**Tracked crop scouting robot: one-page brief**

**Who needs it, and why**
- A crop research station loses seed and young maize to birds, and nobody can watch the plots all day.
- Its own workshop will build a small tracked robot that drives between the rows, looks for birds and scares them with sound and a weak light beam.
- Volume: 1 a year. The station's technicians will also repair it.

**What it must do**
- Follow a row unattended at 0.2 m/s or more, also up a 15° slope.
- Run 2 h on level soil, and charge without being opened.
- Carry the camera at least 700 mm above the ground when level, and aim it 80° to each side, 25° down and 40° up.

**Limits**
- At most 450 mm wide, 450 mm long and 1,000 mm high, with the head in any position.
- At most 20 kg, so that one person can lift it.

**Loads and surroundings**
- Showers, dust and mud.
- A stone pushing up with 150 N under one track.
- A stalk or hand pushing the camera sideways with 10 N.
- A push high on the camera's support must tip the robot before anything bends.
- A latching stop button that takes a 100 N slap and cuts drives and beam.
- Beam: class 2 at most (IEC 60825-1).

**Equipment we already have**
- Depth camera, 90 × 25 × 25 mm, 72 g, two M3 holes 45 mm apart in its back.
- Light module, 12 mm across, 35 mm long, 15 g.
- Computer board, 85 × 56 mm, holes on 58 × 49 mm.

**Cost and making**
- Low cost matters more than looks.
- The maker is a small sheet-metal and machine shop. It won't pay for tooling that serves one part, and its deburring tumbler takes small pieces only.

---

**What the brief asks in numbers**

The pieces weigh 17.1 kg and the leads about 0.1, so I plan for 17.2 kg, which weighs 169 N. Up 15°, with a rolling resistance of 0.2, the tracks must push 169 × (0.26 + 0.19) = 76 N. The harder case is one track carrying all the weight while it still grips: 169 × 0.75 = 127 N. On its side the robot tips at 169 × 179 / 697 = 43 N at the mast top, so I design the mast for 48 N sideways and 34 N rearward.

**Design decisions**

1. **Roller chain as the track.** A 50 mm rubber belt would press on the soil with 169 / (2 × 214 × 50) = 8 kPa. Bare 08B chain, 17 mm over its pins, presses with at least 23 kPa. The belt loses because one robot would need an endless belt of the right length and pulleys to suit. Chain is cut to 58 pitches and closed with a link. It runs round three 14-tooth wheels a side: a raised idler in front, a road wheel and a rear drive wheel. Each hub has two equal discs 19 mm apart, and the chain runs on the outer one.

2. **Motors lifted off the axle.** A 36 mm gearmotor on the drive axle would hang 16 mm above the ground. A spur stage, module 1 with 27 and 28 teeth, puts it 18 mm higher and 20 mm forward, with all but its first 12 mm inside the belly box. The two motors lie back to back, with 3 mm between their encoders.
   - Need: 127 N × 28.5 mm = 3.6 N m, for the moments when one track carries everything. Each motor is rated at 3 N m, and current limiting stops it at 4.
   - Speed without load: 77 rpm × 14 × 12.7 mm = 0.23 m/s.
   - Tooth bending at 4 N m: 286 N / (7 × 1 × 0.35) = 117 MPa, in C45.

3. **Chain load kept out of the gearhead.** A stone that lifts the middle of the ground run by 16 mm puts 150 / (2 × 0.15) = 500 N into the chain. Both runs, plus 140 N from a stalled motor, pull the drive wheel with 1.14 kN. The chain overhangs the outer bearing by 31.5 mm and the bearings are 30.7 mm apart, so the outer one sees 2.3 kN. A 6201 stands 3.1 kN. The inner 6901, with the tooth force, sees about 1.3 kN of its 1.46 kN. Bending in the 12 mm shaft is 1,140 × 31.5 / 170 = 211 MPa, below the yield of normalised C45, about 300 MPa.

4. **A flat deck with everything bolted to it.** A welded tube frame would need a jig and then brackets. A 2 mm laser-cut deck has the holes for mast, boxes and side plates. Two 3 mm side plates hold all axle positions and bolt on by four corner angles, so a whole track comes off as a unit. A tube stay ties each plate to the belly box.

5. **Batteries low, in a closed belly.** Two 12 V 5 Ah lead-acid blocks weigh 2.8 kg. Lithium would save about 2 kg, but the side push that tips the robot would fall from 43 to 38 N, and it needs cell protection. The folded 1 mm box hangs under the deck. Batteries and power board hang from its top, so the cover carries nothing. On level soil the robot takes 3.5 A, so two thirds of 10 Ah gives 1.9 h.

6. **A mast that ends above the deck.** A tube standing on the deck would need a side hole for the leads near its most loaded end. Instead a 46 × 4 mm steel strap holds a socket at mid-height. The 25 × 1.2 mm tube ends 146 mm above the deck, and the leads leave through its open foot.
   - Tube, sideways: 48 × 275 / 510 = 26 MPa.
   - Strap, rearward: 34 × 577 / 123 = 160 MPa, below the 235 MPa yield.

7. **Two small servos aim the head.** Looking down, 0.10 kg at 75 mm asks 0.07 N m of the tilt servo. It is rated at 0.1 and stalls at 0.3, and has a ball bearing. The pan servo turns the camera ±90°, and tilt runs from 30° down to 45° up. The light module sits under the camera and points the same way.

8. **Row sensing apart from the camera.** The camera turns away to look for birds, so it can't also steer. Three ultrasonic rangers in a front box look ahead, left and right.

9. **Rain is kept out, or let out.** The front box stands in the open, so its seams are sealed. The computer sits under a folded steel canopy. The speaker box is open on top and has floor drains and a curb round its lead hole. Both deck boxes stand on 13 mm plinths.

10. **The stop button low on the rear wall.** At 44 mm above the deck a 100 N slap bends the canopy wall with 4.4 N m. If half its width works, that is 83 MPa. The button drops both motor relays, which short the motors through 1 ohm as a brake, and cuts servos and beam.

11. **A guard over each chain.** An open chain would draw in a finger where it runs onto the wheels, with up to 140 N. A flat plate outside it would leave the way in from above. So a folded 1 mm guard covers the top and the outside, its lip hangs beside the side plate, and a welded plate closes its rear. It stands on two posts, 8.5 mm off the chain pins, and is open below, in front and low at the rear, which leaves room for mud. Two bolts free it, for work on the chain or the side plate. With posts and bolts, the pair adds 1.2 kg. Its roof lies 26 mm below the axes of the side rangers; whether it gives them an echo is to be tested.

12. **A chock for each track.** There is no holding brake, so the robot could creep on a slope, even after a stop. Two chocks come with it, to be set on the downhill side before anyone works on it or leaves it there. They are at most 50 mm wide, so that they reach the chain between side plate and guard; the model doesn't show them.

**Making one robot**

- Sheet parts: laser-cut, with press-brake bends from standard tools. S235 for thick plates, DC01 for folded boxes and guards.
- Deck, side plates, guards, canopy, belly box and cover are too big for the tumbler. Their free edges get a 0.3 mm break by hand.
- Housings, hubs, caps and guard posts: 6061 aluminium, turned or milled.
- Sprockets, axles, shafts and pinions: C45, turned. Gear teeth are hobbed.
- Speaker and computer boxes, plinths and head parts: printed PETG, so no moulds.
- Bought: chains, bearings, gearmotors, servos, batteries, rangers, stop button, chocks and standard screws.

**Leads**

- Battery, charge, motor and encoder leads stay in the belly. The power board's leads to switch, stop button and deck boxes pass the deck in two grommets with 19 mm bores.
- Camera and head leads run down inside the mast, with free loops at the top for pan and tilt. Cable ties at both mast fittings take the pull.

**Assembly and service**

1. Hang the belly box under the deck and seal the groove round its top.
2. Fit plinths, speaker box, front box and computer box.
3. Bolt down the strap, build the head on the tube, and lower the mast into its socket.
4. Fit canopy, computer lid and corner angles.
5. Build each track on its side plate, push the motor through the belly wall and bolt the plate on.
6. Fit stays and chains, and set the slack with the tension screws. Then hang a guard over each track and bolt it to its posts.
7. Fit power board and batteries from below, plug in, and close the cover.

For service, the cover comes off with four nuts and six screws, and the computer lid slides out sideways under the canopy.

**Check against the brief**

- Width 450 mm: met, 401 over the bolts of the guards.
- Length 450 mm: met, 377 with the stop button. The camera plug adds about 3 with the head turned aside and down.
- Height 1,000 mm: met, about 854 at the camera plug with the head turned aside and fully up.
- Mass 20 kg: met by calculation, 17.2 kg with the guards, to be weighed.
- Camera height 700 mm: met, 798.
- Aim: met, 90° to each side, 30° down and 45° up.
- Speed 0.2 m/s: 0.23 without load. On soil and uphill, to be tested; load may take 12 % at most, so the motor's speed at 1.1 N m has to be read from its curve first.
- 15° slope: torque met, 1.1 N m a side against 3. Grip to be tested.
- 2 h run: missed by calculation, which gives 1.9 h. How to save at least 0.2 A, or where larger batteries fit, has to be worked out; the model has neither. Current and running time must be measured on level soil with the guards on.
- Charging closed: met, by a capped socket in the belly's rear wall.
- Stone, 150 N: the drive wheel's bearings and shaft hold by calculation, if the chain has slack for the 16 mm lift. That takes 2.4 mm, and with the idler as drawn there is none, so it must be set 2 mm further back. Side plates, front axles and their bearings to be tested. The small bearings have little in hand, because the track has no recoil spring. The idler's outer 6801 has nothing: in reverse it sees 640 × 1.89 × 20 / 21 = 1,150 N and stands about 1 kN, so it needs a larger bearing or the track a spring.
- Camera push, 10 N: about 2 mm of movement estimated, to be tested.
- Mast push: strap and tube stay below yield by calculation; the deck is to be tested with 48 N sideways and 34 N rearward. The thin strap lets the mast top sway about 37 mm at 34 N, so pictures are best taken at a standstill.
- Slap, 100 N: met by calculation, 83 MPa against DC01's yield of 140. Cutting drives and beam: to be tested.
- Beam: rated 1 mW, class 2, which is that class's very limit. The module's output must be measured before it is used.
- Equipment you have: fits, with camera holes 45 mm apart, a 12.3 mm collar for the light module and computer posts on 58 × 49 mm.
- Row following, bird scaring, showers, dust and mud: to be tested.
- Cost: not costed; bought parts and shop hours have yet to be priced.

Trade-offs I accept: side plates and guards only 15 mm above a hard floor and belly bolts 18 mm, so clods must be small; and open chain that wears in grit.

Two weak spots can still hurt someone, and both stay open:

- Underneath, in front and low at the rear, the chain stays bare to grip. It can still draw in a finger: in reverse under the guard's roof, which clears it by 6.6 mm, and forward past the edge of the rear plate, 16 mm away. The guard must be redrawn to close these gaps and still let mud out. The rocker switch must be off before anyone lifts or tips the robot or reaches for a track.
- Until the chocks are set, the robot can creep on a slope, also when it stops with nobody near. A holding brake on the drives has to be designed.

design.py (build123d, millimetres) builds the pieces and their assembly, and ends with product, the parts list, where each made piece names the folder of its shop programs. Its other words: bodies: what moves as one, the first standing still; joins: how the copies of a body hold; joints: a tree, each at 0 in the pose drawn; holds_by: the pair that keeps a setting, or hand, or load; couples: gears, screws, belts and cables; rolls: how it runs on the floor; cables: drawn only; order: each copy with the way it comes from, and how far; show: about six seconds of the product at work; along: threaded on before the wire is fixed; yearly: how many are made in a year; spec: the ratings, loads, sizes and flows of such a product; drives: what moves each axis; tools: tool points with their payload. Part 1 of 4:

FILE: design.py
"""Tracked crop scout and bird deterrent. It faces -y; left and right are as seen from the front."""
import functools
import math

from build123d import *


SIDES = (-1, 1)
UP, DOWN, FRONT, REAR = (0, 0, 1), (0, 0, -1), (0, -1, 0), (0, 1, 0)
CLEAR = {2.2: 2.4, 2.5: 2.9, 2.9: 3.2, 3: 3.4, 4: 4.5, 5: 5.5, 6: 6.6, 8: 8.4}  # clearance holes
PILOT = {2: 1.6, 2.2: 1.8, 2.9: 2.3}  # for tapping screws in plastic
CLINCH_HOLE = {3: 4.2, 4: 5.4, 5: 6.4}
LEAD_IN = 0.5
EDGE_BREAK = 0.3  # on rims that a hand meets and no tumbler takes

# Chassis
DECK_W, DECK_L, DECK_T, DECK_TOP = 275, 350, 2, 116
DECK_UNDER = DECK_TOP - DECK_T
PLATE_T, PLATE_BEND, PLATE_IN = 3, 3, 138
PLATE_OUT = PLATE_IN + PLATE_T
PLATE_OUTLINE = [(2, DECK_TOP), (2, 64), (58, 17), (120, 17), (162, 58), (245, 58), (285, 15), (DECK_L, 15), (DECK_L, DECK_TOP)]
PLATE_LOBE_R, PLATE_CORNER_R = 28, 2
ANGLE_LEG, ANGLE_DROP, ANGLE_W, ANGLE_HOLE = 55, 50, 30, 30
ANGLE_YS = (15, 333)
ANGLE_BOLT_X, ANGLE_BOLT_Z = PLATE_IN - ANGLE_HOLE, DECK_UNDER - ANGLE_HOLE
STAY_AT, STAY_D, STAY_WALL = (190, 76), 10, 2
GUARD_POSTS, GUARD_POST_D, GUARD_POST_L, GUARD_POST_DEEP = [(115, 78), (300, 100)], 12, 55, 14  # long enough to leave room for mud between chain and guard
GUARD_IN, GUARD_Y, GUARD_L = PLATE_OUT + GUARD_POST_L, 176, 348
GUARD_TOP, GUARD_LOW, GUARD_LIP, GUARD_GAP, GUARD_CUT, GUARD_END = 136, 15, 112, 1, 76, 72
DECK_GROMMETS, DECK_GROMMET_D, DECK_GROMMET_BORE = [(0, 66), (0, 289)], 25, 19  # the plugs of the leads pass them

# Track: ISO 606 chain 08B-1 on 14-tooth sprockets
PITCH, ROLLER_D, CHAIN_INSIDE, CHAIN_PLATE_T, CHAIN_PIN_D, CHAIN_PIN_L, CHAIN_H, CHAIN_WAIST = 12.7, 8.51, 7.75, 1.7, 4.45, 17, 11.81, 9.4
LINKS, CHAIN_SAG, CHAIN_X = 58, 6, 179
TEETH, SPROCKET_OD, SPROCKET_T, TOOTH_TAPER, TOOTH_TAPER_L = 14, 62, 7.2, 1.4, 6
PITCH_R, SEAT_ANGLE = PITCH / 2 / math.sin(math.pi / TEETH), 128 - 90 / TEETH
WHEEL_Z = PITCH_R + CHAIN_H / 2
IDLER_AT, ROAD_AT, DRIVE_AT = (52, 94), (100, WHEEL_Z), (314, WHEEL_Z)
ROW_PITCH = 19
HUB_X = CHAIN_X - ROW_PITCH / 2
HUB_D, HUB_W, HUB_L, SPROCKET_BORE = 42, ROW_PITCH - SPROCKET_T, 26, 26
SPIGOT_D = SPROCKET_BORE - 0.15
BOLT_CIRCLE_R, BOLT_COUNT, BOLT_START = 17.5, 3, 60
BEARING_ID, BEARING_OD, BEARING_W, BEARING_RACE = 12, 21, 5, 14.9  # 6801-2RS, a pair on each stub axle with the chain nearly between them
BONDED_BORE, SLIP_SEAT = BEARING_OD + 0.02, BEARING_ID - 0.03  # the rings are too thin to press, so the one that turns is bonded
SHOULDER_D, THROUGH_D = 14.5, 18.5  # each touches one ring of a 6801 only
AXLE_FLANGE_D, AXLE_FLANGE_L, AXLE_RIM_D, AXLE_RIM_L, SPACER_D = 30, 5, 26, 1.5, 18
AXLE_FLATS, AXLE_FLATS_Z = 16, 7  # for the spanner that holds the axle against its lock nut
AXLE_SEAT = HUB_X - HUB_L / 2 - PLATE_OUT
AXLE_THREAD, AXLE_THREAD_L, AXLE_SHANK, AXLE_END = 8, 20, 4, 3.5  # the plain shank pilots it in the side plate
CLIP_GROOVE_D, CLIP_GROOVE_W = 11.5, 1.1  # DIN 471 for 12 mm
TENSION_TRAVEL, TENSION_BACK = 17, 6.5  # takes up 2.4 % of wear, and a pair of links from end to end
TENSION_X, LUG_Y, LUG_T, LUG_W, LUG_H = 127, 80, 6, 20, 16
YOKE_NOSE, YOKE_TAB, YOKE_W, YOKE_H = 10, 17, 20, 19  # the tab leaves room for a socket on the axle's nut
DOUBLER_BOLT, DOUBLER_D, DOUBLER_TIP_D = (80, 27), 22, 14

# Drive: a closed spur stage lifts each gearmotor from the axle into the belly box
MOTOR_D, GEARBOX_L, CAN_L, ENCODER_D, ENCODER_L = 36, 39.5, 57, 26, 14
MOTOR_SHAFT_D, MOTOR_SHAFT_L, MOTOR_FLAT, MOTOR_FLAT_L = 8, 20, 3, 15
MOTOR_BOSS_D, MOTOR_BOSS_H, MOTOR_PCD, MOTOR_THREAD_L = 22, 2.5, 28, 7
MOTOR_TAB, MOTOR_TAB_R, MOTOR_BOOT, ENCODER_SOCKET_R = (2.8, 0.5, 6), 15.5, (5.5, 16, 3.2), 17
CAN_TURN = 22.5  # each can stands so far round from its gearhead's screws; back to back, the two motors' tabs then miss each other by 45 degrees
MODULE, PRESSURE_ANGLE, PINION_TEETH, WHEEL_TEETH, GEAR_W, BACKLASH = 1, 20, 27, 28, 7, 0.08
GEAR_SPAN, MOTOR_WAY = MODULE * (PINION_TEETH + WHEEL_TEETH) / 2, 138  # from the rear, over the top
MOTOR_AT = (DRIVE_AT[0] + GEAR_SPAN * math.cos(math.radians(MOTOR_WAY)), WHEEL_Z + GEAR_SPAN * math.sin(math.radians(MOTOR_WAY)))
HOUSING_L, HOUSING_FLOAT, HOUSING_RELIEF, MOTOR_PILOT = 7, 0.3, 0.5, MOTOR_BOSS_D + 0.1
MAIN_OD, MAIN_W, MAIN_RACE, MAIN_SHOULDER_D, MAIN_THROUGH_D = 32, 10, 18.4, 16, 24  # 6201-2RS, 3.1 kN static, close to the chain: a stone under the ground run asks 2.3 kN of it
TAIL_OD, TAIL_W, TAIL_RACE, TAIL_SEAT, TAIL_RELIEF_D = 24, 6, 15.8, 5.5, 21  # 6901-2RS, 1.46 kN static, at the shaft's inner end
CAP_T, CAP_SCREW_R, CAP_WAIST_R, CAP_WASHER_T, CAP_SPIGOT_L, CASE_BORE = 11.5, 19.5, 15, 0.8, 6, 28
CAP_SCREW_COUNT, CAP_SCREW_START, CAP_SPIGOT_D, CAP_HOLE = 3, 60, CASE_BORE - 0.04, CASE_BORE + 0.4
CASE_L, CASE_FLOOR, CASE_CORNER, CASE_CORNER_R, CASE_WAIST, CASE_POCKETS = 19, 6, (43, 17), 5, (0, CAP_SCREW_R), (31.5, 34.5)
CASE_SCREWS, CASE_DOWELS = ([(CASE_WAIST[0], s * CASE_WAIST[1]), (CASE_CORNER[0], -s * CASE_CORNER[1])] for s in SIDES)
CASE_SCREW_DEEP, DOWEL_D, DOWEL_L, DOWEL_DEEP = 11, 3, 12, 7
DOWEL_SLOT = (DOWEL_D + 1, DOWEL_D + 0.02)  # the first dowel locates the bearing housing; the second only clocks it, in a slot that points at the first
BUSH_ID, BUSH_OD, JOURNAL_D = 12, 14, 11.96  # carries the pinion's free end, so that the gearhead's shaft isn't bent
CASE_X, CAP_X = PLATE_IN - CASE_L, PLATE_OUT + CAP_T
MOTOR_X, GEAR_X = CASE_X - HOUSING_L, PLATE_IN - CASE_FLOOR - 1 - GEAR_W
PINION_HUB_D, PINION_HUB_L, PINION_SCREW, JOURNAL_L = 18, 9, 6, 6
SHAFT_X = CASE_X - TAIL_SEAT + HOUSING_FLOAT
SHAFT_L = HUB_X + HUB_L / 2 - SHAFT_X
SHAFT_FLAT, SHAFT_FLAT_L = 5, 12

# Belly box
SHEET_T, SHEET_BEND, SEAM = 1, 1, 0.2
BELLY_W, BELLY_H, BELLY_FRONT, BELLY_FLANGE = 200, 85, 39, 13
BELLY_L = 278
BELLY_Y, BELLY_REAR, BELLY_UNDER = BELLY_FRONT + BELLY_L / 2, BELLY_FRONT + BELLY_L, DECK_UNDER - BELLY_H
BELLY_BOLTS = [(s * 48, BELLY_Y + e * (BELLY_L / 2 + 7.5)) for e in SIDES for s in SIDES]
SIDE_FLANGE, SIDE_LUG_D, SIDE_SCREW_IN, SIDE_SCREW_PITCH = 5, 14, 8, 118  # turned in under both long walls, with a lug at each of the cover's screws
COVER_SCREWS = [(s * (BELLY_W / 2 - SIDE_SCREW_IN), BELLY_Y + k * SIDE_SCREW_PITCH) for s in SIDES for k in (-1, 0, 1)]
HANGER_BOLTS = [(s * 24, 52) for s in SIDES]
RIB_X, RIB_L, RIB_H = 68, 11, 14
BELLY_WINDOWS = [((77, 66), (28, 36)), ((68, 118), (46, 24)), ((62, 226), (54, 48)), ((61, 287), (56, 42))]  # middle and size, on each side; they save weight, and the deck closes them
COVER_T, COVER_OVER, GASKET_T, GASKET_SQUEEZED, COVER_SPACER_D, SIDE_SPACER_D = 1.2, 2, 4, 2.5, 10, 8
COVER_Z = BELLY_UNDER - GASKET_SQUEEZED - COVER_T
BELLY_BEAD = (0.8, 3)  # sealant all round the box's top: how far it stands out, and its height
VALVE_AT, VALVE_HOLE, VALVE_BORE, VALVE_LIP, VALVE_L = (0, 272), 8, 6, 1, 7  # a duckbill in the cover lets water out and no mud in
MOTOR_HOLE, MOTOR_SEAL, MOTOR_SEAL_T = 38, (33, 44), 6
CHARGE_AT, CHARGE_HOLE = (-30, 100), 12.2
BATTERY_W, BATTERY_L, BATTERY_H, BATTERY_X, BATTERY_Y, BATTERY_TAB, BATTERY_TAB_Z = 90, 101, 70, 47.5, 118, 33, 55  # 12 V 5 Ah block on its side
TAB, TAB_FOOT, BOOT, BOOT_GRIP, FUSE_NECK, FUSE_BODY, FUSE_CAP = (4.8, 6, 0.8), 2, (7.5, 16, 4), 0.05, 4, (11, 18, 10), 11
PAD, PAD_Y, PAD_T, PAD_SQUEEZED = (86, 15), 22, 10, 7
HOLDER_W, HOLDER_FOOT, HOLDER_EAR, HOLDER_EAR_Y, HOLDER_PLAY = 25, 15, 10, 25, 0.7
HOLDER_HOLE = BATTERY_L / 2 + HOLDER_PLAY + SHEET_T + HOLDER_FOOT - 7
BOARD_T = 1.6
POWER_W, POWER_L, POWER_Y, POWER_POST = 170, 72, 226, 14
POWER_HOLES = [(i * 80, j * 31) for i in SIDES for j in SIDES] + [(0, 31), (0, -15)]
POWER_PLUGS = {"battery A": (-50, 29), "battery B": (50, 29), "charge": (-11, 29), "left encoder": (14, 29), "right encoder": (30, 29), "left motor": (-15, 10), "right motor": (45, 10),
               "stop": (61, 15), "switch": (77, 19), "link": (78, 2), "servos": (79, -18), "amplifier": (68, -24), "computer": (-12, -24)}

# Canopy
CANOPY_W, CANOPY_H, CANOPY_ROOF, CANOPY_LIP, CANOPY_FOOT, CANOPY_T, CANOPY_BEND = 282, 209, 150, 40, 55, 1.5, 1.5
GUSSET_L, GUSSET_H, GUSSET_NOSE, GUSSET_NICK = 52, 58, 2, 3
STOP_Z, STOP_HOLE, WALL_SLOT = 160, 16.2, 2  # the stop button sits near the wall's foot, where a slap can't bend it
FOOT_NOTCH = (150, 35)  # in the foot, round the speaker box's plinth
CORNER_R = 2  # on the corners of sheet that a hand can meet

# Sensor box
PLINTH_H, PLINTH_WALL, PLINTH_R, PLINTH_BOSS_D = 13, 4, 4, 12
PLINTH_FOOT_D, O_RING_BORE, O_RING_CORD, O_RING_DEEP = 14, 6, 2, 1.5  # an O-ring under each boss keeps the water on the deck out of the screw's hole
PLINTH_TIE, PLINTH_WEEP = (10, 11), (6, 2)  # water that creeps in under a box drops off short of the bosses, and runs out at the back
BOX_Z = DECK_TOP + PLINTH_H
SENSOR_W, SENSOR_D, SENSOR_H, SENSOR_FRONT = 122, 65, 83, 28
ROOF_T = 2.5
ROOF_LIP, BACK_CHAMFER = (2, 4), 1.5  # the lip laps all three walls inside; sealant fills the gap round it and round the back
SENSOR_SCREWS = [(s * 36, 80) for s in SIDES]
CAN_D, CAN_H, CAN_PITCH, CAN_HOLE, RANGER_W, RANGER_H, RANGER_BACK, CRYSTAL, CRYSTAL_Y = 16, 12, 26, 16.5, 45, 20, 3, (9, 4, 3.5), 6.5  # HC-SR04
RANGER_GAP, RANGER_SEAT = 4, (47, 21)
FRONT_RANGER_Z, SIDE_RANGER_Y, SIDE_RANGER_Z = 23, 28, 33
DISPLAY_AT, DISPLAY_WINDOW, DISPLAY_HOLES, DISPLAY_BOARD, DISPLAY_GLASS = (-32.5, 56), (34, 22), (30.4, 28.6), (35.4, 33.6, 1.2), 2  # 1.3 inch OLED
DISPLAY_GAP, PANE, PANE_T = 3, (41, 38), 1  # a clear pane shuts the window and the two spare holes; spacers keep the glass off it
SWITCH_AT, SWITCH_BEAD = (46, 12), 2.5
SWITCH_WIRE_D, SWITCH_WIRE_PITCH, BUNDLE_D = 2, 2.4, 7
FRAME_T, FRAME_PLAY, FRAME_FOOT_H, FRAME_RAIL, WALL_GROMMET_D = 2.5, 0.6, 9, (6, 10), 12
FRAME_HOLE_AT, FRAME_HOLE_D, FRAME_SLOT = (-42, 36), 11, (20, 6.5)  # the slot passes the bundle's plug but not the bundle
FOAM_T, FOAM_SQUEEZED, RANGER_PAD = 2, 1.35, (9, 5)
GYRO_AT, GYRO_BOARD, GYRO_HOLES, POST_H, POST_D = (28, 58), (21, 16), 15, 6, 6

# Speaker box and computer box
WALL, FLOOR = 2.5, 3
SPEAKER_BOX, SPEAKER_BOX_Y, RIM_H, RIM_OUT, CORNER_RIB = (146, 120, 88), 252, 10, 2, 5
SPEAKER_BOLTS, BLIND_BOSS_H, BLIND_DEEP = [(s * 24, y) for y in (207, 296) for s in SIDES], 13, 10.5  # screwed from below into closed bosses, so that no hole leads down from the wet floor
SPEAKER_AT, SPEAKER_OPENING = (-2, 30), 46
SPEAKER_W, SPEAKER_PITCH, SPEAKER_FLANGE, SPEAKER_DEEP, SPEAKER_PAD, SPEAKER_BOSS_D = 52, 42, 1.5, 32, 6, 6
AMP_AT, AMP_BOARD, AMP_HOLES = (50, -2), (22, 30), 24
P_CLIP_X, P_CLIP_Y, P_CLIP_PAD = 22, 198, (12, 11, 9)
ADAPTER, ADAPTER_AT, ADAPTER_LEAN = (22, 46, 12), (-14, 80), 18
COMPUTER_BOX, COMPUTER_R, LID_T = (144, 118, 66), 5, 2.5
LID_SCREW_YS, LID_SCREW_DROP, LID_LUG, LID_PLAY = (-15, 15), 4, 8, 0.2  # screwed from the sides, so that it comes off under the canopy
COMPUTER_Y, COMPUTER_Z = DECK_L - CANOPY_T - COMPUTER_BOX[1] / 2, BOX_Z + SPEAKER_BOX[2]
WINDOW, WINDOW_Z = (98, 28), 22
WALL_SCREWS, WALL_PAD = [(s * 50, z) for z in (22, 52) for s in SIDES], (12, 6)
FLOOR_HOLE_AT, FLOOR_HOLE_D = (-56, -18), 22
CURB_H, DRAIN_D, DRAIN_YS, DRAIN_X = 14, 6, (-48, 52), 66  # rain that falls into the speaker box runs out at its right side and both rear corners, not down the leads
PI_AT, PI_BOARD = (-14, -7), (56, 85)
PI_HOLES = [(s * 24.5, y) for y in (-19, 39) for s in SIDES]  # Raspberry Pi, 58 x 49
PI_SOCKETS = [(-19, 13.4, 15.6), (-1, 13.4, 15.6), (17.8, 16, 13.5)]  # USB 2, USB 3 and network: x, width, height
PI_FRONT, USB_TONGUE, USB_TONGUE_ZS = -PI_BOARD[1] / 2 - 2.5, (11, 13, 1.8), (4.8, 13.2)
CONTROL_AT, CONTROL_BOARD = (41, -5), (42, 90)
CONTROL_HOLES = [(s * 17, y) for y in (-18, 41) for s in SIDES]
CONTROL_PLUGS = {"usb": (-7, -32), "head": (16.5, 11.5), "servos": (16.5, 27), "sensors": (0, 34), "link": (-16, 11.5)}

# Mast
STRAP_W, STRAP_T, STRAP_Y, STRAP_TOP = 46, 4, 100, 397
STRAP_FOOT, STRAP_FOOT_W, STRAP_NECK = 70, 84, 12  # wide, so that a push on the mast should tip the robot before it bends the deck; to be tested
STRAP_BOLTS = [(s * 33, y) for y in (121, 161) for s in SIDES]
MAST_Y, MAST_D, MAST_WALL, MAST_TOP = 132, 25, 1.2, 697
SOCKET_D, SOCKET_BORE, SOCKET_L, SOCKET_Z, SOCKET_BEAD = 36, 25.4, 46, 376, 2.5
SOCKET_SCREWS, SOCKET_FACE, SOCKET_FACE_D, MAST_HOLE = (11, 36), 17, 12, 5.2  # two bolts pass the tube's wall into nuts inside it, and so stop, clock and clamp it
MAST_L, MAST_SCREW = 435, 9
MAST_FOOT, MAST_BORE = MAST_TOP - MAST_L, MAST_D - 2 * MAST_WALL
SPIGOT_FIT, SPIGOT_L, SPIGOT_BORE, SPIGOT_SLOT, SPIGOT_SLOT_WAY = 22.3, 16, 11, 5, 135
BUSH_T, BUSH_L, BUSH_WALL, BUSH_BORE, NUT_PLAY = 2, 158, 1.6, 9, 0.3
MAST_LEADS, SEALANT_T = [(-1.7, 4), (2.1, 3)], 6  # place and diameter of the camera's and the head's lead

# Head: two micro servos; the stronger one, which tilts, has a deeper case
SERVO_L, SERVO_W, SERVO_EARS, SERVO_EAR_T, SERVO_UP, SERVO_DOWN, SERVO_AXIS = 22.8, 12.2, 32.3, 2.5, 6.8, 15.9, 6.1
SERVO_HOLES, SERVO_COLLAR_D, SERVO_COLLAR_H, SERVO_PLAY = (8.6, -19.2), 11.6, 4, 0.5
TILT_SERVO_DOWN, SERVO_HOLE_D, SERVO_WINDOW_L = 16.8, 2, SERVO_L + 1  # the window passes the case with its lead laid flat
SERVO_MID = SERVO_AXIS - SERVO_L / 2
SPLINE_D, SPLINE_H, SPLINE_TEETH = 4.8, 3, 21
SPLINE_TOP = SERVO_UP + SERVO_COLLAR_H + SPLINE_H
HORN_T, HORN_WEB, HORN_HUB_D, HORN_ARM_W, HORN_BOSS_H = 1.5, 1.2, 7.2, 5, 5.5
HORN_TOP = SPLINE_TOP + HORN_WEB
TILT_HORN_T, TILT_HORN_HOLES, PAN_HORN_HOLES = 2, [(12, 0), (17.5, 0)], [(7, 0), (0, 11.5), (-7, 0), (0, -11.5)]
TILT_Y, TILT_Z, TILT_SERVO_X, PAN_Y, SEAT_TOP = 130, 721, -3, 91, 722
PAN_POSE = 12
BASE_W, BASE_T, CRADLE_T, CRADLE_R, SADDLE_T = 25, 3, 6, 9, 3
SEAT_W, SEAT_T, SEAT_END, CHEEK_D, CHEEK_T, CHEEK_BLOCK, CHEEK_L = 18, 3, 3.2, 11, 2.4, 8.5, 26
SEAT_DEEP, SEAT_RIB_L, SEAT_CHAMFER, SEAT_WINDOW_R, CHEEK_STEP = 9, 18, 2, 1, 9.5  # ribs and rear bar behind the seat's thin tip carry a push from the side into the cheek
PLATFORM, PLATFORM_Y, UPRIGHT_W, UPRIGHT_T, BRACE_T, BRACE_H = (36, 22, 3), 1, 20, 3, 2, 20
PLATFORM_Z = SEAT_TOP + HORN_TOP
UPRIGHT_Y = PLATFORM_Y + PLATFORM[1] / 2 - UPRIGHT_T
LASER_D, LASER_L, LASER_Z, LASER_OUT = 12, 35, 25, 19
COLLAR_D, COLLAR_L, COLLAR_LUG = 17, 7, 6  # holds the laser behind the post
CAMERA_W, CAMERA_H, CAMERA_D, CAMERA_Z, CAMERA_HOLES, CROSSBAR = 90, 25, 25, 61, 45, (53, 20)  # RealSense D435
CAMERA_FACE, CAMERA_GLASS_T, CAMERA_PORT = (80, 17.5), 1, 6
CAMERA_EYES = [(-32, 10, 10), (-12, 18, 14), (16, 9, 9), (31, 7, 7)]  # x, width, height; the oval one is the projector's
CAMERA_VENT_Z, CAMERA_VENT_BAND, CAMERA_RIDGE = 7, (60, 0.4, 8), 16
CAMERA_SEAM, CAMERA_NUB_X, CAMERA_NUB = (1.6, 0.4), -35, (5, 2, 4)  # the rear cover's seam, and the tab of the cap over the sync socket
WRAP_AT, WRAP_R, WRAP_START, WRAP_END, WRAP_D, WRAP_BORE, WRAP_TURNS = (2, 112, 686), 26.5, 50, -200, 6.5, 4.5, 11

# Circlip
CLIP_T = 1  # ring thickness
CLIP_LUG = 3.3  # height of the lugs, across the ring
CLIP_B = 1.8  # ring's width opposite the gap
CLIP_HOLE = 1.7  # plier holes
CLIP_WIDE = 3.4  # width of a lug, along the ring
CLIP_GAP = 3.3  # gap between the lugs, fitted

# Stop button
STOP_D = 16  # threaded body in the hole
STOP_COLLAR = 20  # collar diameter
STOP_COLLAR_H = 5  # collar height
STOP_HEAD = 30  # mushroom head diameter
STOP_HEAD_H = 14  # head height
STOP_RISE = 27  # head's top above the panel
STOP_TRAVEL = 4  # travel to the latch
STOP_PANEL = 2  # panel thickness that it is drawn for
STOP_MAX_PANEL = 3.5  # thickest panel
STOP_NUT = 20  # fixing ring diameter
STOP_NUT_H = 4  # fixing ring height
STOP_DEEP = 28  # depth behind the panel's front, without the tabs
STOP_BLOCK_W = 8.8  # width of one contact block
STOP_BLOCK_L = 17.8  # length of the contact blocks
STOP_TAB = (2.8, 0.5, 6)  # push-on tab: width, thickness, length
STOP_TAB_PITCH = STOP_BLOCK_L - 1.6 * STOP_TAB[0]

# Cable tie and P-clip
TIE_W, TIE_T, TIE_HEAD = 2.5, 1, (5, 4.7, 3.6)
P_CLIP_D, P_CLIP_W, P_CLIP_T, P_CLIP_BEND, P_CLIP_HOLE, P_CLIP_SCREW, P_CLIP_END = 7, 10, 1.2, 1, 4.4, 11.5, 16.5
P_CLIP_LEGS = 2 * P_CLIP_T + 0.2

# Rocker switch
ROCKER_L = 15  # rim length, in front of the panel
ROCKER_W = 10.5  # rim width
ROCKER_RIM = 1.5  # rim thickness
ROCKER_CUT_L = 13.5  # cut-out length
ROCKER_CUT_W = 8.5  # cut-out width
ROCKER_PANEL_MIN = 0.8  # thinnest panel
ROCKER_PANEL_MAX = 2  # thickest panel
ROCKER_DEPTH = 10.5  # body depth behind the panel's front, without the tabs
ROCKER_TILT = 11  # tilt of the rocker to either side
ROCKER_TAB_W = 2.8  # width of the push-on tabs
ROCKER_TAB_L = 6  # length of the tabs
ROCKER_TABS = [[0, 0], [5, 0]]  # tabs' places, x and y

# Charge socket
CHARGE_PIN = 2.45  # centre pin
CHARGE_MOUTH = 6.3  # opening for the plug
CHARGE_FLANGE = 13.8  # flange diameter
CHARGE_FLANGE_H = 2  # flange height
CHARGE_NECK = 12  # major diameter of the neck's thread
CHARGE_FLATS = 11  # across the neck's two flats
CHARGE_LEN = 14  # neck length behind the panel's front
CHARGE_DEEP = 10  # depth that the plug enters
CHARGE_PANEL = 2  # panel thickness as drawn
CHARGE_NUT = 14  # nut, across flats
CHARGE_NUT_H = 4.3  # nut height
CHARGE_TAGS = [[0, 0], [0, -4], [0, 4]]  # solder tags, as [x, y]: centre pin, sleeve, switch
CHARGE_TAG = [2.2, 0.4, 4.5]  # tag: width, thickness, length
CHARGE_CAP = 17  # diameter of the rubber cap, and of its ring under the flange
CHARGE_CAP_T = CHARGE_PANEL - SHEET_T  # thickness of cap, ring and strap
CHARGE_CAP_PLUG = 5  # depth of its plug in the mouth
CHARGE_STRAP = (4, 14)  # its strap: width, and reach from the axis


def block(xs, ys, zs, mode=Mode.ADD):
    """A box between two x, two y and two z."""
    with Locations(tuple(sum(span) / 2 for span in (xs, ys, zs))):
        Box(*[abs(b - a) for a, b in (xs, ys, zs)], mode=mode)


def rod(d, start, end, mode=Mode.ADD):
    """A cylinder from one point to another."""
    start, end = Vector(start), Vector(end)
    with Locations(Plane((start + end) / 2, z_dir=end - start)):
        Cylinder(d / 2, (end - start).length, mode=mode)


def bore(d, start, end):
    rod(d, start, end, Mode.SUBTRACT)


def about(middle, size):
    return middle - size / 2, middle + size / 2


def folded(corners, t, r):
    """The section of a sheet whose middle runs through the corners, with square bends of inside radius r."""
    points = [Vector(p) for p in corners]
    normals = [Vector(0, 0, 1).cross(b - a).normalized() for a, b in zip(points, points[1:])]
    shifts = [normals[0], *(a + b for a, b in zip(normals, normals[1:])), normals[-1]]
    left, right = ([p + s * (way * t / 2) for p, s in zip(points, shifts)] for way in (1, -1))
    with BuildSketch() as section:
        with BuildLine():
            Polyline(*right, *left[::-1], close=True)
        make_face()
        for k in range(1, len(points) - 1):
            inside, outside = (left, right) if normals[k - 1].cross(normals[k]).Z > 0 else (right, left)
            fillet(section.vertices().sort_by_distance(inside[k])[0], r)
            fillet(section.vertices().sort_by_distance(outside[k])[0], r + t)
    return section.sketch


def flat_rim(part):
    """The outline of a flat piece, on both of its faces."""
    faces = part.faces().sort_by(Axis.Z)
    return faces[0].outer_wire().edges() + faces[-1].outer_wire().edges()


def turned(outline):
    """The half section of a round piece, from (diameter, z) points."""
    with BuildSketch(Plane.XZ) as section:
        with BuildLine():
            Polyline(*[(d / 2, z) for d, z in outline], close=True)
        make_face()
    return section.sketch


def grid(width, height, middle=(0, 0)):
    return [(middle[0] + i * width / 2, middle[1] + j * height / 2) for j in SIDES for i in SIDES]


def circle(radius, count, start):
    return [(radius * math.cos(math.radians(start + k * 360 / count)), radius * math.sin(math.radians(start + k * 360 / count))) for k in range(count)]


# ---------------------------------------------------------------- chassis


def make_deck():
    with BuildPart() as deck:
        with BuildSketch():
            Rectangle(DECK_W, DECK_L, align=(Align.CENTER, Align.MIN))
            fillet(vertices(), PLATE_CORNER_R)
            for d, places in [(CLEAR[5], [(s * ANGLE_BOLT_X, y) for s in SIDES for y in ANGLE_YS] + HANGER_BOLTS + STRAP_BOLTS),
                              (CLEAR[4], SENSOR_SCREWS + SPEAKER_BOLTS), (DECK_GROMMET_D, DECK_GROMMETS)]:
                with Locations(*places):
                    Circle(d / 2, mode=Mode.SUBTRACT)
        extrude(amount=DECK_T)
        chamfer(flat_rim(deck), EDGE_BREAK)
    return deck.part


def make_side_plate():
    with BuildPart() as plate:
        with BuildSketch() as outline:
            with BuildLine():
                Polyline(*PLATE_OUTLINE[::-1], close=True)
            make_face()
            for k, corner in enumerate(PLATE_OUTLINE):
                fillet(outline.vertices().sort_by_distance(corner)[0], PLATE_LOBE_R if 2 <= k <= 6 else PLATE_CORNER_R)
            with Locations((IDLER_AT[0] + TENSION_BACK - TENSION_TRAVEL / 2, IDLER_AT[1])):
                SlotCenterToCenter(TENSION_TRAVEL, CLEAR[8], mode=Mode.SUBTRACT)
            for d, places in [(CLEAR[8], [ROAD_AT]), (CAP_HOLE, [DRIVE_AT]), (CLEAR[5], [(y, ANGLE_BOLT_Z) for y in ANGLE_YS] + [STAY_AT, DOUBLER_BOLT] + GUARD_POSTS)]:
                with Locations(*places):
                    Circle(d / 2, mode=Mode.SUBTRACT)
            with Locations(DRIVE_AT), PolarLocations(CAP_SCREW_R, CAP_SCREW_COUNT, MOTOR_WAY + CAP_SCREW_START):
                Circle(CLEAR[4] / 2, mode=Mode.SUBTRACT)
        extrude(amount=PLATE_T)
        chamfer(flat_rim(plate), EDGE_BREAK)
    return plate.part


def make_corner_angle():
    mid = -PLATE_T / 2
    with BuildPart() as angle:
        extrude(Plane.XZ * folded([(-ANGLE_LEG, mid), (mid, mid), (mid, -ANGLE_DROP)], PLATE_T, PLATE_BEND), amount=ANGLE_W / 2, both=True)
        bore(CLEAR[5], (-ANGLE_HOLE, 0, 0), (-ANGLE_HOLE, 0, -PLATE_T))
        bore(CLEAR[5], (0, 0, -ANGLE_HOLE), (-PLATE_T, 0, -ANGLE_HOLE))
    return angle.part


def make_tension_lug():
    with BuildPart() as lug:
        with BuildSketch() as outline:
            with Locations((PLATE_IN - TENSION_X, 0)):
                Rectangle(LUG_W, LUG_H, align=(Align.MAX, Align.CENTER))
            fillet(outline.vertices().group_by(Axis.X)[0], PLATE_T)
            Circle(3, mode=Mode.SUBTRACT)  # M6
        extrude(amount=LUG_T)
    return lug.part


def make_tension_yoke():
    """Lies under the idler's nut; the tension screw pushes on its tab."""
    mid = PLATE_T / 2
    with BuildPart() as yoke:
        extrude(Plane.XZ * folded([(-YOKE_NOSE, mid), (YOKE_TAB - mid, mid), (YOKE_TAB - mid, YOKE_H)], PLATE_T, PLATE_BEND), amount=YOKE_W / 2, both=True)
        fillet(yoke.edges().filter_by(Axis.Z).group_by(Axis.X)[0] + yoke.edges().filter_by(Axis.X).group_by(Axis.Z)[-1], PLATE_T)
        bore(CLEAR[8], (0, 0, 0), (0, 0, PLATE_T))
    return yoke.part


def make_axle_doubler():
    reach = math.dist(ROAD_AT, DOUBLER_BOLT)
    lean = math.asin((DOUBLER_D - DOUBLER_TIP_D) / 2 / reach)
    with BuildPart() as doubler:
        with BuildSketch():
            Circle(DOUBLER_D / 2)
            with Locations((reach, 0)):
                Circle(DOUBLER_TIP_D / 2)
            Polygon(*[(x + d / 2 * math.sin(lean), s * d / 2 * math.cos(lean)) for x, d, s in
                      [(0, DOUBLER_D, -1), (reach, DOUBLER_TIP_D, -1), (reach, DOUBLER_TIP_D, 1), (0, DOUBLER_D, 1)]], align=None)
            Circle(CLEAR[8] / 2, mode=Mode.SUBTRACT)
            with Locations((reach, 0)):
                Circle(CLEAR[5] / 2, mode=Mode.SUBTRACT)
        extrude(amount=PLATE_T)
    return doubler.part


def make_stay():
    with BuildPart() as stay:
        with BuildSketch():
            Circle(STAY_D / 2)
            Circle(STAY_D / 2 - STAY_WALL, mode=Mode.SUBTRACT)
        extrude(amount=PLATE_IN - BELLY_W / 2)
    return stay.part


def chain_guard(s, deburred):
    """A hood over the track on side s. Its lip hangs beside the side plate, and its front is cut back so that the chain meets a clod first."""
    t, half = SHEET_T, GUARD_L / 2
    lip, wall, roof = s * (PLATE_OUT + GUARD_GAP + t / 2), s * (GUARD_IN + t / 2), GUARD_TOP - t / 2
    with BuildPart() as guard:
        extrude(Plane.XZ * folded([(lip, GUARD_LIP), (lip, roof), (wall, roof), (wall, GUARD_LOW)], t, SHEET_BEND), amount=half, both=True)
        with BuildSketch(Plane.YZ.offset(wall)):
            Polygon((-half - 1, GUARD_LOW - 1), (GUARD_CUT + 1 - half, GUARD_LOW - 1), (-half - 1, GUARD_LOW + GUARD_CUT + 1), align=None)
        extrude(amount=t, both=True, mode=Mode.SUBTRACT)
        fillet(guard.edges().filter_by(Axis.X).filter_by(lambda e: e.length < 2 * t), CORNER_R)
        if deburred:  # all edges but those across the sheet and along the bends
            chamfer(guard.edges().filter_by(lambda e: round(e.length, 2) not in (t, GUARD_L)), EDGE_BREAK)
        for y, z in GUARD_POSTS:
            bore(CLEAR[5], (s * GUARD_IN, y - GUARD_Y, z), (s * (GUARD_IN + t), y - GUARD_Y, z))
    return guard.part


def make_left_guard(deburred=True):
    return chain_guard(-1, deburred)


def make_right_guard(deburred=True):
    return chain_guard(1, deburred)


def make_guard_end():
    """Closes the guard's rear above the drive wheel."""
    half, high, nick = (GUARD_POST_L - GUARD_GAP - SHEET_T) / 2, GUARD_TOP - SHEET_T - GUARD_END, 1.5
    with BuildPart() as end:
        with BuildSketch():
            Polygon((-half, 0), (half, 0), (half, high - nick), (half - nick, high), (nick - half, high), (-half, high - nick), align=None)
        extrude(amount=SHEET_T)
    return end.part


def make_guard_post():
    with BuildPart() as post:
        rod(GUARD_POST_D, (0, 0, 0), (0, 0, GUARD_POST_L))
        chamfer(post.edges().filter_by(GeomType.CIRCLE), LEAD_IN)
        bore(5, (0, 0, 0), (0, 0, GUARD_POST_DEEP))  # M5
        bore(5, (0, 0, GUARD_POST_L), (0, 0, GUARD_POST_L - GUARD_POST_DEEP))  # M5
    return post.part


# ---------------------------------------------------------------- running gear


def tooth_flank():
    """An ISO 606 tooth gap that points along +x: the radii of seat and flank, and the flank's tip, middle and foot."""
    seat, flank = 0.505 * ROLLER_D + 0.07, 0.12 * ROLLER_D * (TEETH + 2)
    half = math.radians(SEAT_ANGLE / 2)
    end = Vector(PITCH_R - seat * math.cos(half), seat * math.sin(half))
    centre = Vector(PITCH_R - (seat + flank) * math.cos(half), (seat + flank) * math.sin(half))
    tip_r = SPROCKET_OD / 2
    turn = math.atan2(centre.Y, centre.X) - math.acos((centre.length ** 2 + tip_r ** 2 - flank ** 2) / (2 * centre.length * tip_r))
    tip = Vector(tip_r * math.cos(turn), tip_r * math.sin(turn))
    return seat, flank, (tip, centre + ((end + tip) / 2 - centre).normalized() * flank, end)


def ring_of_teeth(arcs, teeth):
    """The outline made of one tooth's arcs, each through three points, repeated round the origin."""
    with BuildSketch() as outline:
        with BuildLine():
            for k in range(teeth):
                for arc in arcs:
                    ThreePointArc(*[p.rotate(Axis.Z, k * 360 / teeth) for p in arc])
        make_face()
    return outline.sketch


def toothed_outline():
    seat, _, above = tooth_flank()
    below, step = [Vector(p.X, -p.Y) for p in above], 360 / TEETH
    return ring_of_teeth([below, (below[2], Vector(PITCH_R - seat, 0), above[2]), above[::-1],
                          (above[0], Vector(SPROCKET_OD / 2, 0).rotate(Axis.Z, step / 2), below[0].rotate(Axis.Z, step))], TEETH)


def make_sprocket():
    face, root = SPROCKET_T / 2, SPROCKET_OD - 2 * TOOTH_TAPER_L
    with BuildPart() as sprocket:
        extrude(toothed_outline(), amount=face, both=True)
        for s in SIDES:  # the teeth narrow to their tips
            revolve(turned([(root, s * face), (root + 4 * TOOTH_TAPER_L, s * (face - 2 * TOOTH_TAPER)), (root + 4 * TOOTH_TAPER_L, s * face)]), mode=Mode.SUBTRACT)
        Hole(SPROCKET_BORE / 2)
        chamfer(sprocket.edges().filter_by(GeomType.CIRCLE).filter_by(lambda e: abs(e.radius - SPROCKET_BORE / 2) < 0.01), LEAD_IN)
        with PolarLocations(BOLT_CIRCLE_R, BOLT_COUNT, BOLT_START):
            Hole(CLEAR[4] / 2)
        with PolarLocations(BOLT_CIRCLE_R, BOLT_COUNT):
            Hole(2)  # M4
    return sprocket.part


def make_idler_hub():
    end, c = HUB_L / 2, LEAD_IN
    half = [(THROUGH_D, end - BEARING_W), (BONDED_BORE, end - BEARING_W), (BONDED_BORE, end - c), (BONDED_BORE + 2 * c, end), (SPIGOT_D - 2 * c, end),
            (SPIGOT_D, end - c), (SPIGOT_D, HUB_W / 2), (HUB_D, HUB_W / 2)]
    with BuildPart() as hub:
        revolve(turned(half + [(d, -z) for d, z in half[::-1]]))
        with PolarLocations(BOLT_CIRCLE_R, BOLT_COUNT, BOLT_START):
            Hole(CLEAR[4] / 2)
    return hub.part


def make_drive_hub():
    end, nose, c = HUB_L / 2, CAP_X - HUB_X, LEAD_IN
    with BuildPart() as hub:
        revolve(turned([(0, end), (SPIGOT_D - 2 * c, end), (SPIGOT_D, end - c), (SPIGOT_D, HUB_W / 2), (HUB_D, HUB_W / 2), (HUB_D, -HUB_W / 2), (SPIGOT_D, -HUB_W / 2),
                        (SPIGOT_D, c - end), (SPIGOT_D - 2 * c, -end), (MAIN_SHOULDER_D, -end), (MAIN_SHOULDER_D, nose), (0, nose)]))
        Hole(BEARING_ID / 2)
        chamfer(hub.edges().group_by(Axis.Z)[0].sort_by(SortBy.RADIUS)[0], 0.3)
        with PolarLocations(BOLT_CIRCLE_R, BOLT_COUNT, BOLT_START):
            Hole(CLEAR[4] / 2)
        bore(5, (0, 0, 0), (HUB_D / 2, 0, 0))  # M5
    return hub.part


def make_stub_axle():
    groove, c = AXLE_SEAT + HUB_L, LEAD_IN
    rim = AXLE_FLANGE_L + AXLE_RIM_L
    with BuildPart() as axle:
        revolve(turned([(0, -AXLE_THREAD_L), (AXLE_THREAD - 2, -AXLE_THREAD_L), (AXLE_THREAD, 1 - AXLE_THREAD_L), (AXLE_THREAD, 0),
                        (AXLE_FLANGE_D, 0), (AXLE_FLANGE_D, AXLE_FLANGE_L), (AXLE_RIM_D, AXLE_FLANGE_L), (AXLE_RIM_D, rim), (SPACER_D, rim),
                        (SPACER_D, AXLE_SEAT - 1), (SHOULDER_D, AXLE_SEAT - 1), (SHOULDER_D, AXLE_SEAT), (SLIP_SEAT, AXLE_SEAT), (SLIP_SEAT, groove), (CLIP_GROOVE_D, groove),
                        (CLIP_GROOVE_D, groove + CLIP_GROOVE_W), (SLIP_SEAT, groove + CLIP_GROOVE_W), (SLIP_SEAT, groove + AXLE_END - c),
                        (SLIP_SEAT - 2 * c, groove + AXLE_END), (0, groove + AXLE_END)]))
        for s in SIDES:
            block((s * AXLE_FLATS / 2, s * SPACER_D), about(0, SPACER_D), (AXLE_FLATS_Z, AXLE_SEAT), Mode.SUBTRACT)
    return axle.part


def spur_outline(teeth):
    """Involute teeth, the first on +x; each flank is the arc through three points of the involute."""
    pitch_r = MODULE * teeth / 2
    base, tip, root = pitch_r * math.cos(math.radians(PRESSURE_ANGLE)), pitch_r + MODULE, pitch_r - 1.25 * MODULE

    def flank(r, side):
        unwound, at_pitch = (math.tan(a) - a for a in (math.acos(min(base / r, 1)), math.radians(PRESSURE_ANGLE)))
        return Vector(r, 0).rotate(Axis.Z, side * math.degrees((math.pi * MODULE - BACKLASH) / 4 / pitch_r + at_pitch - unwound))

    step, radii = 360 / teeth, (root, pitch_r, tip)
    arcs = [[flank(r, -1) for r in radii], (flank(tip, -1), Vector(tip, 0), flank(tip, 1)), [flank(r, 1) for r in radii[::-1]],
            (flank(root, 1), Vector(root, 0).rotate(Axis.Z, step / 2), flank(root, -1).rotate(Axis.Z, step))]
    return ring_of_teeth(arcs, teeth)


def make_drive_shaft():
    """The gear wheel is cut on it, between the two bearings."""
    near, wheel, far, c = TAIL_W, GEAR_X - SHAFT_X, CAP_X - MAIN_W - SHAFT_X, LEAD_IN
    with BuildPart() as shaft:
        revolve(turned([(0, 0), (SLIP_SEAT - 2 * c, 0), (SLIP_SEAT, c), (SLIP_SEAT, near), (SHOULDER_D, near), (SHOULDER_D, wheel), (MAIN_SHOULDER_D, wheel), (MAIN_SHOULDER_D, far),
                        (SLIP_SEAT, far), (SLIP_SEAT, SHAFT_L - c), (SLIP_SEAT - 2 * c, SHAFT_L), (0, SHAFT_L)]))
        extrude(Plane.XY.offset(wheel) * spur_outline(WHEEL_TEETH), amount=GEAR_W, dir=UP)
        block((SHAFT_FLAT, BEARING_ID), about(0, BEARING_ID), about(HUB_X - SHAFT_X, SHAFT_FLAT_L), Mode.SUBTRACT)
    return shaft.part


def make_pinion():
    teeth, end, c = PINION_HUB_L + GEAR_W, PINION_HUB_L + GEAR_W + JOURNAL_L, LEAD_IN
    with BuildPart() as pinion:
        revolve(turned([(0, 0), (PINION_HUB_D - 2 * c, 0), (PINION_HUB_D, c), (PINION_HUB_D, teeth), (JOURNAL_D, teeth), (JOURNAL_D, end - c), (JOURNAL_D - 2 * c, end), (0, end)]))
        extrude(Plane.XY.offset(PINION_HUB_L) * spur_outline(PINION_TEETH), amount=GEAR_W, dir=UP)
        Hole(MOTOR_SHAFT_D / 2)
        chamfer(pinion.edges().group_by(Axis.Z)[0].sort_by(SortBy.RADIUS)[0], 0.3)
        bore(5, (0, 0, PINION_SCREW), (PINION_HUB_D / 2, 0, PINION_SCREW))  # M5
    return pinion.part


CAP_HOLES = circle(CAP_SCREW_R, CAP_SCREW_COUNT, CAP_SCREW_START)


def outline_round(corners):
    """An outline that leaves a wall round a screw or dowel at each of the corners."""
    with BuildSketch() as outline:
        Polygon(*corners, align=None)
        offset(amount=CASE_CORNER_R)
    return outline.sketch


def case_outline():
    """Round the drive shaft at the origin, and square round the motor on +x."""
    return outline_round([CASE_CORNER, CASE_WAIST, (-CAP_SCREW_R, 0), *[(x, -y) for x, y in (CASE_WAIST, CASE_CORNER)]])


def cap_outline():
    waists = circle(CAP_WAIST_R, CAP_SCREW_COUNT, CAP_SCREW_START + 180 / CAP_SCREW_COUNT)
    return outline_round([p for pair in zip(CAP_HOLES, waists) for p in pair])


def dowel_slot():
    (x0, y0), (x1, y1) = CASE_DOWELS
    with BuildSketch() as slot:
        with Locations((x1, y1)):
            SlotOverall(*DOWEL_SLOT, rotation=math.degrees(math.atan2(y1 - y0, x1 - x0)))
    return slot.sketch


def lead_in(part, d, z):
    """Chamfers the mouth of the bore of this diameter at this height."""
    chamfer(part.edges().filter_by(GeomType.CIRCLE).filter_by(lambda e: abs(2 * e.radius - d) < 0.01 and abs(e.arc_center.Z - z) < 0.01), LEAD_IN)


def make_bearing_housing():
    """Closes the gear case, and carries the motor and the shaft's inner bearing."""
    with BuildPart() as housing:
        extrude(case_outline(), amount=HOUSING_L, dir=UP)
        chamfer(flat_rim(housing), EDGE_BREAK)
        with Locations((0, 0, HOUSING_L)):
            CounterBoreHole(TAIL_RELIEF_D / 2, TAIL_OD / 2, TAIL_SEAT, TAIL_SEAT + HOUSING_RELIEF)
        with Locations((GEAR_SPAN, 0)):
            Hole(MOTOR_PILOT / 2)
            with PolarLocations(MOTOR_PCD / 2, 4, 45):
                Hole(CLEAR[3] / 2)
        for d, places in [(CLEAR[4], CASE_SCREWS), (DOWEL_D, CASE_DOWELS[:1])]:
            with Locations(*places):
                Hole(d / 2)
        extrude(dowel_slot(), amount=HOUSING_L, dir=UP, mode=Mode.SUBTRACT)
        lead_in(housing, TAIL_OD, HOUSING_L)
        lead_in(housing, MOTOR_PILOT, 0)
    return housing.part


def make_gear_case():
    """Its pocket is packed with grease; its floor lies against the side plate."""
    with BuildPart() as case:
        extrude(case_outline(), amount=CASE_L, dir=UP)
        for x, pocket, seat in zip((0, GEAR_SPAN), CASE_POCKETS, (CASE_BORE, BUSH_OD)):
            bore(pocket, (x, 0, 0), (x, 0, CASE_L - CASE_FLOOR))
            bore(seat, (x, 0, 0), (x, 0, CASE_L))
            lead_in(case, seat, CASE_L)
        for d, deep, places in [(4, CASE_SCREW_DEEP, CASE_SCREWS), (DOWEL_D, DOWEL_DEEP, CASE_DOWELS)]:  # M4, reamed
            for p in places:
                bore(d, (*p, 0), (*p, deep))
        for p in CAP_HOLES:
            bore(4, (*p, CASE_L), (*p, CASE_L - CASE_SCREW_DEEP))  # M4
    return case.part


def make_bearing_cap():
    """Carries the main bearing, near the chain; the washers of its screws lap the outer ring. Its spigot passes the side plate and centres the gear case."""
    c = LEAD_IN
    with BuildPart() as cap:
        extrude(cap_outline(), amount=CAP_T, dir=UP)
        revolve(turned([(0, -CAP_SPIGOT_L), (CAP_SPIGOT_D - 2 * c, -CAP_SPIGOT_L), (CAP_SPIGOT_D, c - CAP_SPIGOT_L), (CAP_SPIGOT_D, 0), (0, 0)]))
        with Locations((0, 0, CAP_T)):
            CounterBoreHole(MAIN_THROUGH_D / 2, MAIN_OD / 2, MAIN_W)
        lead_in(cap, MAIN_OD, CAP_T)
        with Locations(*CAP_HOLES):
            Hole(CLEAR[4] / 2)
    return cap.part


# ---------------------------------------------------------------- belly box


HOLDER_STUDS = grid(2 * BATTERY_X, 2 * HOLDER_HOLE, (0, BATTERY_Y))


def side_lugs():
    """A tongue from the long wall round each of the cover's screws."""
    with BuildSketch() as lugs:
        for x, y in COVER_SCREWS:
            with Locations((x, y - BELLY_Y)):
                Circle(SIDE_LUG_D / 2)
                Rectangle(SIDE_SCREW_IN, SIDE_LUG_D, align=(Align.MIN if x > 0 else Align.MAX, Align.CENTER))
    return lugs.sketch

def make_belly_box(deburred=True):
    """Batteries and power board hang from its top. Its four corners are welded shut after folding."""
    t, edge = SHEET_T, SHEET_T + SHEET_BEND
    x, y, low = BELLY_W / 2, BELLY_L / 2, t / 2 - BELLY_H
    with BuildPart() as box:
        extrude(Plane.YZ * folded([(-y - BELLY_FLANGE, low), (t / 2 - y, low), (t / 2 - y, -t / 2), (y - t / 2, -t / 2), (y - t / 2, low), (y + BELLY_FLANGE, low)], t, SHEET_BEND),
                amount=x, both=True)
        fillet(box.edges().filter_by(Axis.Z).filter_by(lambda e: abs(e.center().Y) > y + BELLY_FLANGE - 0.1), CORNER_R)
        if deburred:  # all round the outer face; the inner one's edge lies in the welds and on the gasket
            chamfer(box.edges().filter_by(Axis.Y).group_by(Axis.Z)[-1], EDGE_BREAK)
        for s in SIDES:
            block((s * (x - edge), s * x), (-y, y), (-edge, 0), Mode.SUBTRACT)  # corner reliefs
        extrude(Plane.XZ * folded([(t / 2 - x, -BELLY_H / 2), (t / 2 - x, -t / 2), (x - t / 2, -t / 2), (x - t / 2, -BELLY_H / 2)], t, SHEET_BEND), amount=y - edge, both=True)
        for s in SIDES:
            wall = s * (x - t / 2)
            extrude(Plane.XZ * folded([(wall, -edge), (wall, low), (s * (x - SIDE_FLANGE), low)], t, SHEET_BEND), amount=y - t - SEAM, both=True)
        with BuildSketch(Plane.XY.offset(-BELLY_H)):
            add(side_lugs())
            Rectangle(BELLY_W - 2 * SIDE_FLANGE, BELLY_L, mode=Mode.INTERSECT)
        extrude(amount=t)
        with BuildSketch():
            for d, places in [(CLEAR[5], HANGER_BOLTS + STRAP_BOLTS), (CLEAR[4], SENSOR_SCREWS + SPEAKER_BOLTS), (DECK_GROMMET_D + 8, DECK_GROMMETS),
                              (4, HOLDER_STUDS), (CLINCH_HOLE[3], [(px, POWER_Y - py) for px, py in POWER_HOLES])]:
                with Locations(*[(px, py - BELLY_Y) for px, py in places]):
                    Circle(d / 2)
            for (px, py), size in BELLY_WINDOWS:
                with Locations(*[(s * px, py - BELLY_Y) for s in SIDES]):
                    RectangleRounded(*size, 6)
        extrude(amount=-t, mode=Mode.SUBTRACT)
        for d, places in [(CLEAR[5], BELLY_BOLTS), (CLINCH_HOLE[4], COVER_SCREWS)]:
            for px, py in places:
                bore(d, (px, py - BELLY_Y, -BELLY_H), (px, py - BELLY_Y, t - BELLY_H))
        for d, (py, pz) in [(CLINCH_HOLE[5], STAY_AT), (MOTOR_HOLE, MOTOR_AT)]:
            bore(d, *[(s * x, py - BELLY_Y, pz - DECK_UNDER) for s in SIDES])
        bore(CHARGE_HOLE, *[(CHARGE_AT[0], py, CHARGE_AT[1] - DECK_UNDER) for py in (y - t, y)])
    return box.part


def make_belly_rib():
    nick = 1.5
    with BuildPart() as rib:
        with BuildSketch():
            Polygon((nick, 0), (RIB_L, 0), (RIB_L, 1), (1, RIB_H), (0, RIB_H), (0, nick), align=None)
        extrude(amount=DECK_T)
    return rib.part


def make_belly_sealant():
    """Fills the groove between the deck and the box's bends, and covers the corner reliefs."""
    out, high = BELLY_BEAD
    with BuildPart() as box:
        Box(BELLY_W, BELLY_L, BELLY_H, align=(Align.CENTER, Align.CENTER, Align.MAX))
        fillet(box.edges().group_by(Axis.Z)[-1], SHEET_T + SHEET_BEND)
    with BuildPart() as bead:
        with BuildSketch():
            RectangleRounded(BELLY_W + 2 * out, BELLY_L + 2 * out, out)
        extrude(amount=-high)
        add(box.part, mode=Mode.SUBTRACT)
    return bead.part


def cover_outline(end_hole, side_hole):
    with BuildSketch() as outline:
        RectangleRounded(BELLY_W + 2 * COVER_OVER, BELLY_L + 2 * BELLY_FLANGE, PLATE_CORNER_R)
        for d, places in [(end_hole, BELLY_BOLTS), (side_hole, COVER_SCREWS)]:
            with Locations(*[(x, y - BELLY_Y) for x, y in places]):
                Circle(d / 2, mode=Mode.SUBTRACT)
    return outline.sketch


def make_belly_cover():
    with BuildPart() as cover:
        extrude(cover_outline(CLEAR[5], CLEAR[4]), amount=COVER_T)
        chamfer(flat_rim(cover), EDGE_BREAK)
        with Locations((VALVE_AT[0], VALVE_AT[1] - BELLY_Y)):
            Hole(VALVE_HOLE / 2)
    return cover.part


def make_belly_gasket():
    """Closed-cell foam under all four flanges, at its free thickness. Spacers on the cover's ten bolts and screws set its squeeze."""
    with BuildSketch() as opening:
        RectangleRounded(BELLY_W - 2 * SIDE_FLANGE, BELLY_L - 2 * SIDE_FLANGE, SIDE_FLANGE)
        add(side_lugs(), mode=Mode.SUBTRACT)
    with BuildPart() as gasket:
        with BuildSketch():
            add(cover_outline(COVER_SPACER_D, SIDE_SPACER_D))
            add(opening.sketch, mode=Mode.SUBTRACT)
        extrude(amount=GASKET_T)
    return gasket.part


def make_motor_seal():
    """Stuck on the belly box, it hugs the gearhead where this passes the wall."""
    return make_ring(*MOTOR_SEAL, 0, MOTOR_SEAL_T)


def make_battery_strap():
    """A hat round the battery, with an ear along each of its sides."""
    t = SHEET_T
    leg, ear, top = BATTERY_L / 2 + HOLDER_PLAY + t / 2, BATTERY_W / 2 + HOLDER_PLAY + t / 2, PAD_SQUEEZED + BATTERY_H + t / 2
    toe = leg + t / 2 + HOLDER_FOOT
    with BuildPart() as strap:
        extrude(Plane.YZ * folded([(-toe, t / 2), (-leg, t / 2), (-leg, top), (leg, top), (leg, t / 2), (toe, t / 2)], t, SHEET_BEND), amount=HOLDER_W / 2, both=True)
        extrude(Plane.XZ.offset(HOLDER_EAR_Y) * folded([(-ear, top - HOLDER_EAR), (-ear, top), (ear, top), (ear, top - HOLDER_EAR)], t, SHEET_BEND), amount=HOLDER_W / 2, both=True)
        with Locations(*[(0, s * HOLDER_HOLE, t) for s in SIDES]):
            Hole(CLEAR[4] / 2, t)
    return strap.part


def make_battery_pad():
    with BuildPart() as pad:
        with BuildSketch():
            RectangleRounded(*PAD, 3)
        extrude(amount=PAD_T)
    return pad.part


def bare_board(size, holes, d):
    with BuildPart() as board:
        with BuildSketch():
            RectangleRounded(*size, 2)
            with Locations(*holes):
                Circle(d / 2, mode=Mode.SUBTRACT)
        extrude(amount=BOARD_T)
    return board.part


def make_power_board():
    """Fuses, two current-limited H-bridges, a stop relay for each, and two 5 V converters."""
    return bare_board((POWER_W, POWER_L), POWER_HOLES, 3.2)


def make_controller_board():
    """The microcontroller for rangers, display, encoders, servos and laser."""
    return bare_board(CONTROL_BOARD, CONTROL_HOLES, 2.7)


# ---------------------------------------------------------------- canopy


def make_canopy(deburred=True):
    t = CANOPY_T
    wall, roof, lip = -t / 2, CANOPY_H - t / 2, t / 2 - CANOPY_ROOF
    with BuildPart() as canopy:
        extrude(Plane.YZ * folded([(-CANOPY_FOOT, t / 2), (wall, t / 2), (wall, roof), (lip, roof), (lip, CANOPY_H - CANOPY_LIP)], t, CANOPY_BEND), amount=CANOPY_W / 2, both=True)
        with BuildSketch():
            with Locations((0, -CANOPY_FOOT)):
                RectangleRounded(FOOT_NOTCH[0], 2 * FOOT_NOTCH[1], PLINTH_R)
        extrude(amount=t, mode=Mode.SUBTRACT)
        fillet(canopy.edges().filter_by(Axis.Y).filter_by_position(Axis.Y, -CANOPY_ROOF, t - CANOPY_ROOF).group_by(Axis.Z)[0], CORNER_R)
        if deburred:  # all edges but those across the sheet and along the bends
            chamfer(canopy.edges().filter_by(lambda e: round(e.length, 2) not in (t, CANOPY_W)), EDGE_BREAK)
        with Locations(*[(s * ANGLE_BOLT_X, ANGLE_YS[1] - DECK_L, t) for s in SIDES]):
            Hole(CLEAR[5] / 2, t)
        with BuildSketch(Plane.XZ):
            with Locations(*[(x, z + COMPUTER_Z - DECK_TOP) for x, z in WALL_SCREWS]):
                SlotCenterToCenter(WALL_SLOT, CLEAR[4], rotation=90)  # the computer box finds its own height
            with Locations((0, STOP_Z - DECK_TOP)):
                Circle(STOP_HOLE / 2)
        extrude(amount=t, mode=Mode.SUBTRACT)
    return canopy.part


def make_canopy_gusset():
    with BuildPart() as gusset:
        with BuildSketch():
            Polygon((GUSSET_NICK, 0), (GUSSET_L, 0), (GUSSET_L, GUSSET_NOSE), (GUSSET_NOSE, GUSSET_H), (0, GUSSET_H), (0, GUSSET_NICK), align=None)
        extrude(amount=CANOPY_T / 2, both=True)
    return gusset.part
